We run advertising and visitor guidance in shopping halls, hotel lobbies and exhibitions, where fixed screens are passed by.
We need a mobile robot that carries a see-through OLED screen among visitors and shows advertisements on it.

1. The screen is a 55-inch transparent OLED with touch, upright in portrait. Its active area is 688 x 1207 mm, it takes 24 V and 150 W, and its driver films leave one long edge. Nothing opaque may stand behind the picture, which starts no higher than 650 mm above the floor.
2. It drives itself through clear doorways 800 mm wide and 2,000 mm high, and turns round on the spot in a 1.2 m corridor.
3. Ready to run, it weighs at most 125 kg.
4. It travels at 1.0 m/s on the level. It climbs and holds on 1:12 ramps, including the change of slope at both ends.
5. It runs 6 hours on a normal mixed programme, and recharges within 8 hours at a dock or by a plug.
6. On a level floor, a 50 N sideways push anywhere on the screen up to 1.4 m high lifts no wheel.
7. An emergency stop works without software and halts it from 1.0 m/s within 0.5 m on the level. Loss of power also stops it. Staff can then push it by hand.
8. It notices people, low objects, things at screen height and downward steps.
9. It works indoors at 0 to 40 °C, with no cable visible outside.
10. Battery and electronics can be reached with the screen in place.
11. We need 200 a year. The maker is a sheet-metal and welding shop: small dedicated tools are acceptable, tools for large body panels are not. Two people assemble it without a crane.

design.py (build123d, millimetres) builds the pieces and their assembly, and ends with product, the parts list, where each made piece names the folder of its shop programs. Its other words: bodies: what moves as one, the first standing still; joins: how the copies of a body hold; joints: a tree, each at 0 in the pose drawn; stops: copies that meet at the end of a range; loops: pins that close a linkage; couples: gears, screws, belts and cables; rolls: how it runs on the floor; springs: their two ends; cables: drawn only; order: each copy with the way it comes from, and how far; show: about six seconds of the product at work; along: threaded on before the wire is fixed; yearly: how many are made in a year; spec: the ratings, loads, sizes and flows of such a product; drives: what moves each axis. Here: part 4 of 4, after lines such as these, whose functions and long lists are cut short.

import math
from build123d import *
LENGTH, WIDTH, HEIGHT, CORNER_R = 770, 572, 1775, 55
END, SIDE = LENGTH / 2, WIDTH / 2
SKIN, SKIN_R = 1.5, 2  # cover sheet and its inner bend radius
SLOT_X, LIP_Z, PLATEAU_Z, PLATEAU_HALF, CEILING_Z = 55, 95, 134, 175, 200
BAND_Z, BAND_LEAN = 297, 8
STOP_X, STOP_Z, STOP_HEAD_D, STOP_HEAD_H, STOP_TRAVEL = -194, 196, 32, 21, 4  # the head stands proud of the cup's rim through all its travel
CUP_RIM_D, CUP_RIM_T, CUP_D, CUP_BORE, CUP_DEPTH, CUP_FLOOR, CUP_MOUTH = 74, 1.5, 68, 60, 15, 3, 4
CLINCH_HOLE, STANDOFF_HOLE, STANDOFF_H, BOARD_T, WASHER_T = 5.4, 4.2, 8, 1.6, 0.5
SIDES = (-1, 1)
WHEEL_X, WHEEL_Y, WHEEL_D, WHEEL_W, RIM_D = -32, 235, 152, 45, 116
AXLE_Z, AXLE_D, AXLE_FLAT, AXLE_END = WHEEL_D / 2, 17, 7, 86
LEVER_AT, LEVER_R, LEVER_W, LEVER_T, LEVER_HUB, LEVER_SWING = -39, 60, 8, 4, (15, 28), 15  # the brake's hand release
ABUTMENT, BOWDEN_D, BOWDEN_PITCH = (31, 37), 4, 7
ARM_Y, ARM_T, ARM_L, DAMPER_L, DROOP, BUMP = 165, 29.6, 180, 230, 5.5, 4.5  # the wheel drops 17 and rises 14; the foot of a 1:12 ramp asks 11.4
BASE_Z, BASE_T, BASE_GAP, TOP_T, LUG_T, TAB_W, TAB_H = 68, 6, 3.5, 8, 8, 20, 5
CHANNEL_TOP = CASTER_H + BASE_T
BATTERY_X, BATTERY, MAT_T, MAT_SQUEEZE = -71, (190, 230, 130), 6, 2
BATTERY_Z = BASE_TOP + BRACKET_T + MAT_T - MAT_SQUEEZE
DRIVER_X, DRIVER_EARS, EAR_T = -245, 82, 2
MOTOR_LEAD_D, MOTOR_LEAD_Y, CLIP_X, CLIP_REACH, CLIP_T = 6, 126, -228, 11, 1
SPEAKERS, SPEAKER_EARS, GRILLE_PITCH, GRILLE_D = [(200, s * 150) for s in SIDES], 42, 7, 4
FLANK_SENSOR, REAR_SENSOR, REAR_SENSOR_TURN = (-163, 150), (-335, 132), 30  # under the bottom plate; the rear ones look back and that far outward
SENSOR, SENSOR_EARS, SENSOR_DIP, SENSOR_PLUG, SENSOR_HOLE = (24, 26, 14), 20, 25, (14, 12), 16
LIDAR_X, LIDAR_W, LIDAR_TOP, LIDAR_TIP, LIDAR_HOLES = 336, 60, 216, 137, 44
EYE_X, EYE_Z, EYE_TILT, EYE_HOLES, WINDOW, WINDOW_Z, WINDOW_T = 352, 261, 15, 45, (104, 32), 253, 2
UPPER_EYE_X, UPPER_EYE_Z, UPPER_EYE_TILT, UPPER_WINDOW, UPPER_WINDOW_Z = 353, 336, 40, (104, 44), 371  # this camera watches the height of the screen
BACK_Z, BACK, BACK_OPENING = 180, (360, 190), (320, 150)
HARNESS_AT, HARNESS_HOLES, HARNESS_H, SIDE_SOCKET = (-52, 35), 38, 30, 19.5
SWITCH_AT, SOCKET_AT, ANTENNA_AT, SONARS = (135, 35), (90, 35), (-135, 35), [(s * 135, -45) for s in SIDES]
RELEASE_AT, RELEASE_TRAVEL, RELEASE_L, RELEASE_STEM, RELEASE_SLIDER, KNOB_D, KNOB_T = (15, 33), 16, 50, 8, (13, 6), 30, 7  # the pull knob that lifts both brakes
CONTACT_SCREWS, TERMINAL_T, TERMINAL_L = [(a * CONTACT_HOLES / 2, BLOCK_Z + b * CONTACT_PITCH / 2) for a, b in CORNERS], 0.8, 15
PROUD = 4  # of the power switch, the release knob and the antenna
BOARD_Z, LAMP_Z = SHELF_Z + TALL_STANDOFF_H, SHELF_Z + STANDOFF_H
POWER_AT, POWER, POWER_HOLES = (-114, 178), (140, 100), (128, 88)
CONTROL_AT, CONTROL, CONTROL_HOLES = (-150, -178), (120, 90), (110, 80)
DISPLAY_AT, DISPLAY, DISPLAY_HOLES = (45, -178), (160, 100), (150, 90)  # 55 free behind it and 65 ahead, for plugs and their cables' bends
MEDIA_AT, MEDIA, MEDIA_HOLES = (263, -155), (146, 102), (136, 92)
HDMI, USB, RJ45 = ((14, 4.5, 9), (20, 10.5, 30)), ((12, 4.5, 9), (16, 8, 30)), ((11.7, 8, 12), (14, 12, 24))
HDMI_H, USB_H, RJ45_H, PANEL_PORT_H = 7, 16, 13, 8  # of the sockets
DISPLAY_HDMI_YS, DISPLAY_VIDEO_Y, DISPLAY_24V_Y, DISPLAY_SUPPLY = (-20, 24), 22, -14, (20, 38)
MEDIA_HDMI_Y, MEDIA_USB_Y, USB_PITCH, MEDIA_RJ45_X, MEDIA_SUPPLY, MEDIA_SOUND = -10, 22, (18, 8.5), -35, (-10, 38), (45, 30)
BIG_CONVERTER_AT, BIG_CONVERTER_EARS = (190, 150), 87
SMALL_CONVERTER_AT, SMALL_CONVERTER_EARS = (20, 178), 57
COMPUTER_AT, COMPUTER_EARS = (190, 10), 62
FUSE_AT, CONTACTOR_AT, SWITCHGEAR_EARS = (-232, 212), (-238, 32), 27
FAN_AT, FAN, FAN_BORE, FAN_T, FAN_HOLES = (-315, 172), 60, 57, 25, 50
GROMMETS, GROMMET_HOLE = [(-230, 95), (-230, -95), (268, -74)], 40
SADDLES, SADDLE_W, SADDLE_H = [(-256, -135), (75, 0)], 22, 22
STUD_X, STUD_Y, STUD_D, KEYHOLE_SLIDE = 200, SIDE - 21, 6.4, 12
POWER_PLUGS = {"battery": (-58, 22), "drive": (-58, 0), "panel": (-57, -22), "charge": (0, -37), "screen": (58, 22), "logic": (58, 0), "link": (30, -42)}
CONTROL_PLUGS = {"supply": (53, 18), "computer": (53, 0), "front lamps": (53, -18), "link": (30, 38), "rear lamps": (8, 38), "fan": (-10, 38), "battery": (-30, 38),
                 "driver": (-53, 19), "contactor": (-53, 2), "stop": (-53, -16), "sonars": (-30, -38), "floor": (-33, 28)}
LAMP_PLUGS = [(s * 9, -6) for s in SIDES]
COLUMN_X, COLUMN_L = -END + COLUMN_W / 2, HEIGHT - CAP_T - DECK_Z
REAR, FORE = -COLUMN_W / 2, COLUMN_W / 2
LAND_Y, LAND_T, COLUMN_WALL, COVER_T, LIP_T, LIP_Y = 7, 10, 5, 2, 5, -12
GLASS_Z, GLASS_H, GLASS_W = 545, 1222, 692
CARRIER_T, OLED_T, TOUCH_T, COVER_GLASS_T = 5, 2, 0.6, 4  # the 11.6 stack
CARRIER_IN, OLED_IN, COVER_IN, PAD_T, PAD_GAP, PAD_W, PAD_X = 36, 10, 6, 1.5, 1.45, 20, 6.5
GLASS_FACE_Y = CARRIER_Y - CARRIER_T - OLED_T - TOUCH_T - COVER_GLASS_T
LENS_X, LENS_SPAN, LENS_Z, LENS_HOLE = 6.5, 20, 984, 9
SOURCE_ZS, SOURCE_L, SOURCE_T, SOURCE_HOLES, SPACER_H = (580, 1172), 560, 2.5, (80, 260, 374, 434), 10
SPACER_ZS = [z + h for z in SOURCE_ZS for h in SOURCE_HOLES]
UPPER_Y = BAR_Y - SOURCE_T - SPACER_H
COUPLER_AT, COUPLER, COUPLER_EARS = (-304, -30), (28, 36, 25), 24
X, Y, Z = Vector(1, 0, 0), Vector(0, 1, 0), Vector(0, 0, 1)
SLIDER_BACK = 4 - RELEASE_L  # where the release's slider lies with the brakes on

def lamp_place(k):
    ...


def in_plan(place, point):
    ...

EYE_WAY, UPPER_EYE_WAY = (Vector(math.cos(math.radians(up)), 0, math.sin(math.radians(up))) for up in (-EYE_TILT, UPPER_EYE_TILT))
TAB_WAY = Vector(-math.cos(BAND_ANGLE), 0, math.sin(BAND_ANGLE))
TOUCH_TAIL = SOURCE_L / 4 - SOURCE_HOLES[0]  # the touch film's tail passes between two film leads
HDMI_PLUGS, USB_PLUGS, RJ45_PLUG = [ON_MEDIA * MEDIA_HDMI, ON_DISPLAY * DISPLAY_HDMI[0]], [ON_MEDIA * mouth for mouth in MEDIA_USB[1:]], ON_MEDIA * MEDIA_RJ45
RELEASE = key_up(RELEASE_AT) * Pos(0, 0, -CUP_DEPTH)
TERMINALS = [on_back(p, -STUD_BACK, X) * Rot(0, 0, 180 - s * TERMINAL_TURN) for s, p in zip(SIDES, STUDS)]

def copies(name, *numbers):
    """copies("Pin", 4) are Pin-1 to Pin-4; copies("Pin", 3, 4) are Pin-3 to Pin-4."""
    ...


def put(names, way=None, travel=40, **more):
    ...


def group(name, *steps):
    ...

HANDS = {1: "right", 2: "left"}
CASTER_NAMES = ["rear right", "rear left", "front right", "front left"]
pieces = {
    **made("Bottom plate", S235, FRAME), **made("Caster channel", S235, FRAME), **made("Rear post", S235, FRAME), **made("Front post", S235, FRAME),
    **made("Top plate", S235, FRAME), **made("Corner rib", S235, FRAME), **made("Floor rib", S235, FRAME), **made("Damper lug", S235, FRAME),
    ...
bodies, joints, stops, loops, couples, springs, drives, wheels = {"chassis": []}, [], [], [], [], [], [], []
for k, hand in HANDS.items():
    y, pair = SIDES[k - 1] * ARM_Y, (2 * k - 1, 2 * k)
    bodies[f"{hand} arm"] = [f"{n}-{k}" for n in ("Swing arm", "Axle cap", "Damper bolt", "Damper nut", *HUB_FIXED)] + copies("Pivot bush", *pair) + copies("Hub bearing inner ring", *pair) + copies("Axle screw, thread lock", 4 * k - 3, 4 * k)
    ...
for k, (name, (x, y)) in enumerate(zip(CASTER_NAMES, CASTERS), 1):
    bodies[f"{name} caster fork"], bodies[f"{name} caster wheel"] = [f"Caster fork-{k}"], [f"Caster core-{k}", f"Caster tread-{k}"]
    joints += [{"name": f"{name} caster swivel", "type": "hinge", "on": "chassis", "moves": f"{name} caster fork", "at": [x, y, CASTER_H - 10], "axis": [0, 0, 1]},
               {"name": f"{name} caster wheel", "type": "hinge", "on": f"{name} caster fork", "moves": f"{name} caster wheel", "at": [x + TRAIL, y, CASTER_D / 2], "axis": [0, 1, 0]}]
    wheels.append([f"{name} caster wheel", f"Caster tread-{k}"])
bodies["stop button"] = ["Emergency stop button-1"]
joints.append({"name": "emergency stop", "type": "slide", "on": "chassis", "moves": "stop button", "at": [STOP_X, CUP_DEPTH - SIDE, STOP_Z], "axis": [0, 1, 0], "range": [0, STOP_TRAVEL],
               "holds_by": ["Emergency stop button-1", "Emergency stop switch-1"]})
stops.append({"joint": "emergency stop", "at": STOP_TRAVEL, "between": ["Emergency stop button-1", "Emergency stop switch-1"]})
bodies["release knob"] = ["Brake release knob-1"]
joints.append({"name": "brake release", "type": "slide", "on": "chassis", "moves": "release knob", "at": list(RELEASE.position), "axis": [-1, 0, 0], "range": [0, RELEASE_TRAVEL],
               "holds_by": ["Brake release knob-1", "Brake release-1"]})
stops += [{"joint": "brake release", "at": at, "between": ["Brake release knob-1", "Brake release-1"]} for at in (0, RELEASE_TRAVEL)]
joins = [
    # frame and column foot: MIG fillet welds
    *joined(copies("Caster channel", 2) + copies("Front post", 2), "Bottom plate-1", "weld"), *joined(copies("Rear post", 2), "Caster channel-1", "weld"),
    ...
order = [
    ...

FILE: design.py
    put("@shelf", Z, 180), put(copies("Shelf screw, thread lock", 4) + copies("Shelf corner screw", 4), Z, 70), put(copies("Corner lens", 4), Z, 70), put(copies("Lens screw", 8), Z, 70),
    group("sensors", put("Lidar hanger-1"), put("Lidar-1", -Z), put(copies("Lidar screw", 2), Z, 100),
          group("depth camera", put("Camera bracket-1"), put("Depth camera-1", EYE_WAY), put(copies("Depth camera screw", 2), -EYE_WAY, 70)),
          put("@depth camera", Z, 100), put(copies("Lidar screw", 3, 4), Z, 100)),
    put("@sensors", Z, 220),
    *[step for k in HANDS for step in (group(f"{HANDS[k]} band", put(f"Side band-{k}"), put(copies("Keyhole stud", 2 * k - 1, 2 * k), path=[[0, 0, -12], list(Y * (-60 * SIDES[k - 1]))])), put(f"@{HANDS[k]} band", Z, 70))],
    put("Front band-1", Z, 70), put(copies("Band screw", 8), Z, 70),
    group("upper camera", put("Upper camera bracket-1"), put("Depth camera-2", UPPER_EYE_WAY), put(copies("Depth camera screw", 3, 4), -UPPER_EYE_WAY, 70)),
    put("@upper camera", Z, 70), put(copies("Hanger screw", 4), Z, 70),
    # to be changed, the battery is lifted 305 by its two handles, one on each side of the glass, and carried out forward under it
    put("Battery-1", Z, 305), put(copies("Battery strap", 2), Z, 290), put(copies("Strap screw, thread lock", 4), Z, 290), put("Battery cover-1", Z, 70), put(copies("Battery cover screw", 4), Z, 70),
    group("screen", put("Column-1"), group("foot", put("Foot plate-1"), put("Foot upright-1", Z), put("Shoe pad-1", Z), put("Slot filler-1", X, 80),
                                           put("Column socket-1", Z, 250), put(copies("Column socket screw", 2), Z, 250)),
          put("@foot", -Y, 130), put(copies("Upright screw, thread lock", 6), -Y, 100), put("Glass pad-1", -Y, 100),
          put(["Carrier glass-1", "OLED panel-1", "Touch film-1", "Cover glass-1"], -Y, 100), put(["Glass pad-2", "Cover seal-1", *copies("Edge pad", 2)], -Y, 100),
          put("Clamp bar-1", -Y, 100), put(copies("Clamp screw, thread lock", 10), -Y, 100),
          put(copies("Source board", 2), -Y, 100), put(copies("Board spacer", 8), -Y, 100), put(["Timing board-1", "Camera module-1", "Touch controller-1", "Microphone array-1"], -Y, 100),
          put(copies("Column board screw", 8), -Y, 100), put("Column cover-1", -Y, 100), put(copies("Cover screw", 5), -X), put("Column cap-1", Z), put(copies("Cap screw", 2), Z)),
    put("@screen", Z, 80), put(copies("Foot screw, thread lock", 6), Z, 1500), put("Rear band-1", -X, 60), put(copies("Band screw", 9, 10), Z, 1500),
    group("deck", put("Deck top-1"), put("Deck front cap-1", -Z, 90), put("Camera window-2", path=[[-10, 0, 0], [0, 0, -90]]), put(["Deck near cap-1", "Deck far cap-1"], -Z, 90), put(copies("Deck rib", 2), -Z, 90),
          *[step for k in HANDS for step in (group(f"{HANDS[k]} tab", put(f"Deck tab-{k}"), put(f"Deck clinch nut-{k}", -TAB_WAY, 60)), put(f"@{HANDS[k]} tab", -Z, 90))]),
    put("@deck", path=[[KEYHOLE_SLIDE, 0, 0], [0, 0, 80], [800, 0, 0]]), put(copies("Deck screw", 2), TAB_WAY),
]

# Supply rails
#   38.4 V (43.2 V full), 30 A: battery -> main fuse -> power board, 4 mm2. The key switch only signals to the battery's protection board, which precharges this rail and then closes it. Its fused branches:
#     drive, 20 A: contactor -> motor driver, 4 mm2 (both motors at peak torque and full speed draw 14 A);  screen, 10 A: screen converter;  logic, 5 A: logic converter
#   charging, 5 A: socket or dock contacts -> a blocking diode each -> 10 A fuse -> main fuse -> battery plus, and back by the battery's charge port on a return that nowhere meets the main minus.
#     So the battery's charge switch ends a charge, it charges with the key off too, and socket and contacts are never live from inside. An optocoupler tells the control board that the dock is on.
#   24 V, 10 A: screen converter -> display board -> column socket -> timing board -> source boards -> panel, 160 W; feed and return run in one jacket, 2 x 1 mm2
#   24 V, 0.7 A: the driver's two brake outputs -> brake coils
#   12 V, 8 A: logic converter -> navigation computer (with lidar), media board, control board (with contactor coil, lamps, fan and floor sensors)
#   5 V: control board -> ultrasonic sensors; USB -> both depth cameras, touch controller, camera module, microphone array
# Each hub motor has one lead to its channel of the driver: three phases of 1.5 mm2, brake coil, Hall sensors and encoder. Springs apply the brakes whenever the driver loses its supply or its enable:
#   To push the robot, with or without power, the knob in the back panel is pulled and turned: two Bowden cables swing the brakes' release levers, whose switches inhibit the driver through the motor leads.
# Four floor sensors look out under the skirt, behind and to both sides, for a step down and for feet where lidar and cameras are blind. The robot reverses and turns on the spot only while they see clear floor,
#   at 0.1 m/s at the outermost corner, with the driver limited to 5 N m a wheel (130 N in all); a wheel that lags its command stops it.
# The stop button acts on two paths without software: its first contact lies in the contactor's coil circuit, its second in the driver's enable line.
#   The control board reads both, and the contactor's mirror contact, and starts the drives only when all three agree. The charger's plug closes the socket's isolated switch, which holds the contactor open.
# Control board: CAN to the driver, the battery's gauge and the floor sensors, RS-232 to the navigation computer. Media board: Ethernet to that computer, HDMI to the display board, speakers.
# Cooling air enters by the slot's ceiling ahead of the bulkhead, rises beside the lidar's hanger, crosses the shelf, and is blown down by the fan behind the bulkhead, where it leaves by the back panel and the floor.
RED, BLACK, GREY, BLUE, YELLOW = "red plastic", "black rubber", "grey plastic", "blue plastic", "yellow plastic"


def lead(d, finish, *corners, moving=None, bend=4.5):
    """A cable from plug to plug round the given corners, each bent on so many diameters; it starts on the moving body, if one is named."""
    corners = [Vector(p) for p in corners]
    ways = [(b - a).normalized() for a, b in zip(corners, corners[1:])]
    through = [(corners[0], ways[0])]
    for corner, before, after in zip(corners[1:], ways, ways[1:]):
        back = bend * d * math.tan(math.radians(before.get_angle(after)) / 2)
        through += [(corner - before * back, before), (corner + after * back, after)]
    through.append((corners[-1], ways[-1]))
    return {"d": d, "finish": finish, "through": [[moving if moving and k < 2 else "chassis", [round(v, 1) for v in p], [round(v, 3) for v in way]] for k, (p, way) in enumerate(through)]}


def plug(at, point, high, top=BOARD_Z + BOARD_T, aside=0):
    """From a plug on the shelf straight up to the level of its run."""
    x, y = at[0] + point[0], at[1] + point[1] + aside
    return [(x, y, top), (x, y, high)]


def power(name, high, aside=0):
    return plug(POWER_AT, POWER_PLUGS[name], high, aside=aside)


def control(name, high):
    return plug(CONTROL_AT, CONTROL_PLUGS[name], high)


def lamp(k, side, high):
    return plug(in_plan(lamp_place(k), LAMP_PLUGS[side]), (0, 0), high, LAMP_Z + BOARD_T)


def grommet(k, angle, high, low, out=11):
    """Down through the shelf, at that angle round the grommet's middle."""
    x, y = GROMMETS[k][0] + out * math.cos(math.radians(angle)), GROMMETS[k][1] + out * math.sin(math.radians(angle))
    return [(x, y, high), (x, y, low)]


def behind(depth, *points):
    """A run behind the back panel, that far from its outer face."""
    return [(depth - END - SKIN, y, BACK_Z + z) for y, z in points]


def service_loop(y, z, *bight):
    """From the back panel's plug round a hanging bight, by which the panel can be drawn out and unplugged."""
    start = behind(SKIN + HARNESS_H, (HARNESS_AT[0] + y, HARNESS_AT[1] + z))[0]
    return [start, (bight[0][0], *start[1:]), *bight]


def socket_on(at, x, y, part, high):
    return plug(at, (x, y), high, BOARD_Z + BOARD_T + part)[::-1]


def from_plug(place, kind, reach, high):
    """Out of the tail of a plug that lies level, and up to the level of its run."""
    tail, corner = ((place * Pos(0, 0, kind[1][2] + along)).position for along in (-1, reach))
    return [tail, corner, (corner.X, corner.Y, high)]


def panel_port(x, y):
    """From that far back straight into a socket at the display board's rear edge."""
    return [(along, DISPLAY_AT[1] + y, BOARD_Z + BOARD_T + PANEL_PORT_H / 2) for along in (x, DISPLAY_AT[0] - DISPLAY[0] / 2 + 1)]


def floor_sensor(at, s, aside, high):
    """Up from one of a floor sensor's two sockets."""
    return plug((at[0], s * at[1]), (0, s * aside), high, BASE_Z + SENSOR_PLUG[1])


def bowden(k, s):
    """From a brake's lever through its abutment to the slider of the release knob."""
    y, z = s * (WHEEL_Y + LEVER_AT), AXLE_Z + LEVER_R
    slider, end = ((RELEASE * Pos(0, 0, depth)).position + Y * (s * BOWDEN_PITCH / 2) for depth in (SLIDER_BACK, -RELEASE_L))
    cable = lead(BOWDEN_D, GREY, (WHEEL_X - ABUTMENT[1], y, z), (-170, y, z), (-268, y, 160), (-268, end.Y, end.Z), end, bend=10)
    cable["through"][0][0] = f"{HANDS[k]} arm"
    cable["through"] = [[f"{HANDS[k]} brake lever", [WHEEL_X - LEVER_W / 2, y, z], list(-X)], *cable["through"], ["release knob", [round(v, 1) for v in slider], list(-X)]]
    return cable


def from_terminal(k):
    """Out of a ring terminal's barrel."""
    return [(TERMINALS[k] * Pos(along, 0, 2.6)).position for along in (TERMINAL_L, TERMINAL_L + 22)]


def terminal(at, x, y, top, high):
    return plug(at, (x, y), high, BAND_Z + top)


def saddle(k, x, z, reach=25):
    """Through a wire saddle toward -y, that far from the middle of its foot."""
    return [(SADDLES[k][0] + x, SADDLES[k][1] + s * reach, BAND_Z + z) for s in (1, -1)]


def down_the_column(x, y, low):
    """Out at the column's foot and into its socket."""
    return [(COLUMN_X + x, y, low), (COUPLER_AT[0] - COUPLER[0] / 2, y, low)]


def off_the_column(y, low, at, lane):
    """From the column's socket through the rear saddle, and round into the lane beside the boards."""
    return [(COUPLER_AT[0] + COUPLER[0] / 2, y, low), (SADDLES[0][0] + at[0], y, low), *saddle(0, *at), (SADDLES[0][0] + at[0], *lane)]


def to_battery(x, y):
    """From that far back into a plug on the battery."""
    return [(x, y, BATTERY_PLUG_Z), (BATTERY_X - BATTERY[0] / 2 + 15, y, BATTERY_PLUG_Z)]


BATTERY_PLUG_Z, DRIVER_TOP, PLUG_Y = BATTERY_Z + BATTERY[2] + 9, CHANNEL_TOP + 42, UPPER_Y - BOARD_T - 4
CLIP_Z, PAST_CUP = CHANNEL_TOP + CLIP_T + MOTOR_LEAD_D / 2, CUP_DEPTH + CUP_FLOOR + 8
HARNESS_SIDES, HARNESS_FOOT = (HARNESS_AT[0] - 12, HARNESS_AT[0] + 12), HARNESS_AT[1] - 25
USB_LEADS = ((LENS_X - 13, SPACER_ZS[4] - 10, -20, -40, 323), (LENS_X - 13, SPACER_ZS[2] - 9, -16, -35, 317), (LENS_X - 25, SPACER_ZS[6] - 9, -20, -31, 311))
TOUCH_Y = GLASS_FACE_Y + COVER_GLASS_T + TOUCH_T / 2
# The runs on the shelf keep clear of the cover through which the battery lifts out.
cables = [
    lead(5, RED, *terminal(FUSE_AT, -15, 0, 28, 350), *grommet(0, 300, 350, BATTERY_PLUG_Z), *to_battery(-188, 8)),  # battery plus to the fuse
    lead(5, RED, *terminal(FUSE_AT, 15, 0, 28, 350), *power("battery", 350, 4)[::-1]),
    lead(5, BLACK, *power("battery", 368, -4), *grommet(0, 240, 368, BATTERY_PLUG_Z), *to_battery(-200, -8)),  # battery minus
    lead(5, RED, *power("drive", 380, 4), *terminal(CONTACTOR_AT, 0, 10, 58, 380)[::-1]),  # power board to contactor
    lead(5, RED, *terminal(CONTACTOR_AT, 0, -10, 58, 380), *grommet(1, 90, 380, 190), (DRIVER_X + 35, -15, 190), (DRIVER_X + 35, -15, DRIVER_TOP)),  # contactor to driver
    lead(5, BLACK, *power("drive", 360, -4), *grommet(0, 180, 360, 190), (DRIVER_X + 31, 15, 190), (DRIVER_X + 31, 15, DRIVER_TOP)),  # driver minus
    *[lead(MOTOR_LEAD_D, BLACK, (WHEEL_X, s * (WHEEL_Y - AXLE_END + 10), AXLE_Z), *[(x, s * MOTOR_LEAD_Y, z) for x, z in ((WHEEL_X, AXLE_Z), (WHEEL_X, 155), (-145, 155), (-190, CLIP_Z), (DRIVER_X - 29, CLIP_Z))],
           (DRIVER_X - 29, s * 83, CHANNEL_TOP + 11), moving=f"{HANDS[k]} arm") for k, s in zip(HANDS, SIDES)],  # hub motors and brakes
    *[bowden(k, s) for k, s in zip(HANDS, SIDES)],
    lead(5, BLACK, *power("charge", 335), (-150, 133, 335), (-195, 133, 335), *grommet(0, 0, 335, BATTERY_PLUG_Z), *to_battery(-180, 31)),  # charge return, to the charge port

    # the back panel's own harness: key switch, charge socket, sonars and dock contacts to its plug
    lead(3, GREY, *behind(SIDE_SOCKET, (SWITCH_AT[0] - 4, SWITCH_AT[1]), (120, SWITCH_AT[1])), *behind(PAST_CUP, (100, 62), (-15, 62), (-28, 56), (HARNESS_SIDES[1], 56))),
    lead(5, BLACK, *behind(SIDE_SOCKET, (SOCKET_AT[0] - 4, SOCKET_AT[1]), (70, SOCKET_AT[1])), *behind(PAST_CUP, (45, 53), (-5, 53), (-25, 46), (HARNESS_SIDES[1], 46))),
    lead(3, GREY, *behind(SIDE_SOCKET, (SONARS[1][0], SONARS[1][1] + 4), (SONARS[1][0], 8)), *behind(PAST_CUP, (70, 14), (HARNESS_SIDES[1], 14))),
    lead(3, GREY, *behind(SIDE_SOCKET, (SONARS[0][0], SONARS[0][1] + 4), (SONARS[0][0], -5), (-100, 50), (HARNESS_SIDES[0], 50))),
    lead(3.5, RED, *from_terminal(1), *behind(SIDE_SOCKET, (-58, -12), (-58, HARNESS_FOOT))),
    lead(3.5, BLACK, *from_terminal(0), *behind(SIDE_SOCKET, (-85, -45), (-85, 25), (HARNESS_SIDES[0], 25))),
    # and from that plug on: charging and inhibit to the power board, the key's pair to the battery, the sonars to the control board
    lead(6, BLACK, *service_loop(5, 12, (-327, -47, 160), (-327, 50, 160), (-327, 50, 228)), *grommet(0, 120, 228, 343), *power("panel", 343)[::-1]),
    lead(3, GREY, *service_loop(-6, 12, (-305, -58, 145), (-305, -20, 145), (-305, -20, 232)), (-195, -26, 232), *to_battery(-175, -26)),
    lead(4, GREY, *service_loop(-6, -12, (-335, -58, 128), (-297, -66, 128), (-297, -66, 215)), *grommet(1, 210, 215, 352), (-225, -210, 352), *control("sonars", 352)[::-1]),
    lead(3, BLACK, *terminal(COMPUTER_AT, -62, -40, 26, 366), (90, -130, 366), (-195, -130, 366), *grommet(1, 150, 366, 235), (-300, ANTENNA_AT[0], 235), (-300, ANTENNA_AT[0], 150),
         (-345, ANTENNA_AT[0], 150), (-345, ANTENNA_AT[0], BACK_Z + ANTENNA_AT[1]), *behind(16, ANTENNA_AT)),

    lead(4, YELLOW, *control("stop", 343), *grommet(1, 270, 343, STOP_Z), (STOP_X, -160, STOP_Z), (STOP_X, CUP_DEPTH + 34 - SIDE, STOP_Z)),
    lead(4, GREY, *control("contactor", 373), (-213, -60, 373), *terminal(CONTACTOR_AT, 14, 0, 56, 373)[::-1]),
    lead(4, BLUE, *control("driver", 330), *grommet(1, 330, 330, 200), (DRIVER_X + 35, -40, 200), (DRIVER_X + 35, -40, DRIVER_TOP)),
    lead(3, BLUE, *control("battery", 336), (-203, -128, 336), *grommet(1, 30, 336, BATTERY_PLUG_Z), *to_battery(-178, -36)),
    lead(3, GREY, *control("fan", 359), (-275, -118, 359), *terminal(FAN_AT, FAN / 2 + 3, 0, FAN_T, 359)[::-1]),
    # supply and CAN from one floor sensor to the next
    lead(3.5, BLUE, *control("floor", 346), *grommet(1, 0, 346, 170, out=0), *floor_sensor(FLANK_SENSOR, -1, -2.5, 160)[::-1]),
    *[lead(3.5, BLUE, *floor_sensor(FLANK_SENSOR, s, 2.5, 126), *floor_sensor(REAR_SENSOR, s, 2.5, 126)[::-1]) for s in SIDES],
    lead(3.5, BLUE, *floor_sensor(REAR_SENSOR, -1, -2.5, 96), *floor_sensor(REAR_SENSOR, 1, -2.5, 96)[::-1]),

    lead(6, BLACK, *power("screen", 362), *terminal(BIG_CONVERTER_AT, -85, 32, 22, 362)[::-1]),
    lead(5, BLACK, *power("logic", 345), *terminal(SMALL_CONVERTER_AT, -34, -38, 20, 345)[::-1]),
    lead(6, BLACK, *terminal(BIG_CONVERTER_AT, -85, -32, 22, 350), (90, 72, 350), *saddle(1, 5, 15), (74, -85, 350), *socket_on(DISPLAY_AT, *DISPLAY_SUPPLY, 10, 350)),
    lead(4, BLACK, *terminal(SMALL_CONVERTER_AT, 10, -38, 20, 338), (69, 115, 338), *saddle(1, -6, 15), (64, -112, 328), (42, -135, 330), (-45, -135, 330), *control("supply", 330)[::-1]),
    lead(4, BLACK, *terminal(SMALL_CONVERTER_AT, 26, -38, 20, 360), *terminal(COMPUTER_AT, -62, 20, 26, 360)[::-1]),
    lead(4, BLACK, *terminal(SMALL_CONVERTER_AT, 40, -38, 20, 370), *socket_on(MEDIA_AT, *MEDIA_SUPPLY, 9, 370)),
    lead(4, GREY, *power("link", 327), (-120, 129, 327), (-210, 129, 318), (-210, -129, 318), (-160, -129, 327), *control("link", 327)[::-1]),
    lead(4, BLUE, *control("computer", 358), (85, -170, 358), *terminal(COMPUTER_AT, -62, 0, 26, 358)[::-1]),
    lead(5, BLUE, *terminal(COMPUTER_AT, -62, -20, 26, 376), *from_plug(RJ45_PLUG, RJ45, 23, 376)[::-1]),  # Ethernet
    lead(5, BLACK, *from_plug(HDMI_PLUGS[0], HDMI, 23, 358), *from_plug(HDMI_PLUGS[1], HDMI, 23, 358)[::-1]),
    lead(4, BLUE, *terminal(COMPUTER_AT, 62, 0, 36, 356), (LIDAR_X - 26, 8, 356), (LIDAR_X - 26, 8, 278), (LIDAR_X - 70, 0, 245), (LIDAR_X - 70, 0, LIDAR_TOP - 7), (LIDAR_X - 36, 0, LIDAR_TOP - 7)),
    lead(4, BLACK, *terminal(COMPUTER_AT, 62, -20, 36, 364), (EYE_X - 45 * EYE_WAY.X, 38, 364), *[Vector(EYE_X, 38, EYE_Z) - EYE_WAY * back for back in (45, 6)]),
    lead(4, BLACK, *[Vector(UPPER_EYE_X, -38, UPPER_EYE_Z) - UPPER_EYE_WAY * back for back in (6, 28)], (280, -10, BAND_Z + 21), (COMPUTER_AT[0] + 66, -10, BAND_Z + 21)),
    *[lead(3, GREY, *socket_on(MEDIA_AT, MEDIA_SOUND[0], MEDIA_SOUND[1] + 5 * s, 8, 335 - 3 * s)[::-1], *grommet(2, 90 + 90 * s, 335 - 3 * s, 268), (x, y, 268), (x, y, CEILING_Z + SKIN + 40)) for s, (x, y) in zip(SIDES, SPEAKERS)],
    lead(3, GREY, *control("front lamps", 326), (-69, -248, 326), (260, -248, 322), *lamp(3, 1, 322)[::-1]), lead(3, GREY, *lamp(3, 0, 346), (290, -150, 346), (290, 150, 340), *lamp(0, 1, 322)[::-1]),
    lead(3, GREY, *control("rear lamps", 345), (-160, -228, 360), (-250, -228, 360), *lamp(2, 0, 322)[::-1]),
    lead(3, GREY, *lamp(2, 1, 322), (-266, -150, 345), (-266, 150, 345), *lamp(1, 0, 322)[::-1]),

    # up the column: video and 24 V to the timing board, USB to touch controller, camera and microphones, ribbons to the source boards
    lead(5, BLACK, (COLUMN_X + 2, PLUG_Y, SPACER_ZS[0] - 19), (COLUMN_X + 2, PLUG_Y, 420), (COLUMN_X + 2, -20, 345), *down_the_column(2, -20, 314)),
    lead(5, BLACK, *off_the_column(-20, 314, (6, 8), (-233, 308)), (-82, -233, 308), *panel_port(-82, DISPLAY_VIDEO_Y)),
    lead(6, BLACK, (COLUMN_X + 16, PLUG_Y, SPACER_ZS[0] - 19), *down_the_column(16, PLUG_Y, 324), bend=3.2),
    lead(6, BLACK, *off_the_column(PLUG_Y, 324, (4, 17), (-233, 316)), (-72, -233, 316), *panel_port(-72, DISPLAY_24V_Y), bend=3.2),
    *[lead(3.5, BLACK, (COLUMN_X + x, PLUG_Y, z), (COLUMN_X + x, PLUG_Y, z - 30), (COLUMN_X + lane, y, z - 90), *down_the_column(lane, y, low)) for x, z, lane, y, low in USB_LEADS],
    *[lead(3.5, BLACK, *off_the_column(y, low, (-6, low - 305), (-241, low - 8)), (40 + 20 * k, -241, low - 8), (90 + 8 * k, -190, high), *from_plug(place, USB, reach, high)[::-1])
      for k, ((*_, y, low), place, (reach, high)) in enumerate(zip(USB_LEADS, USB_PLUGS[::-1], ((17, 345), (27, 345), (17, 354))))],
    lead(0.2, "#c8862a plastic", *[(COLUMN_X + x, y, SPACER_ZS[4] + TOUCH_TAIL) for x, y in  # the touch film's flexible tail, round the controller's edge into its socket
                                   ((FORE - COVER_IN, TOUCH_Y), (24.4, TOUCH_Y), (24.4, -12), (28, -18), (28, UPPER_Y - BOARD_T - 1.5), (LENS_X + 18.5, UPPER_Y - BOARD_T - 1.5))]),
    *[lead(0.5, "white plastic", (COLUMN_X + x, UPPER_Y - 3, SPACER_ZS[1] + 10), (COLUMN_X + x, UPPER_Y - 3, SPACER_ZS[1] + 30), (COLUMN_X + x, -16, SPACER_ZS[1] + 60), (COLUMN_X + x, -16, z - 30), (COLUMN_X, -12, z - 10), (COLUMN_X, -12, z - 3))
      for x, z in ((-3, SOURCE_ZS[0] + SOURCE_L - 20), (-8, SOURCE_ZS[1] + 20))],
]

product = {
    "name": "Mobile transparent OLED advertising robot",
    "yearly": 200,
    "pieces": pieces,
    "bodies": bodies,
    "joins": joins,
    "joints": joints,
    "stops": stops,
    "loops": loops,
    "couples": couples,
    "springs": springs,
    "drives": drives,
    "rolls": {"along": [1, 0, 0], "wheels": wheels},
    "cables": cables,
    "order": order,
    "show": [{"light": True, "seconds": 0.6}, {"move": {"roll": -400}, "seconds": 1.4},
             {"move": {"roll": -300, **{f"{name} caster swivel": 180 for name in CASTER_NAMES}}, "seconds": 1},
             {"move": {"roll": 100, "right suspension": BUMP, "left suspension": BUMP}, "seconds": 1.2},
             {"move": {"roll": 700, "right suspension": 0, "left suspension": 0}, "seconds": 1.6}, {"move": {"emergency stop": STOP_TRAVEL}, "seconds": 0.3}],
    # the length takes in the back panel and its fittings, the width the stop button; it draws about 250 W cruising with a white screen, and runs 6 hours at its mean of 150 W
    "spec": {"size": [LENGTH + SKIN + PROUD, WIDTH + STOP_HEAD_H - CUP_DEPTH, HEIGHT], "grams": 123000, "volts": 38.4, "watts": 250, "run_hours": 6, "celsius": [0, 40],
             "loads": [{"on": "Cover glass-1", "newtons": 50, "way": [0, 1, 0], "at": [COLUMN_X + FORE + GLASS_W - 20, -LAND_Y, 1400]}]},
}
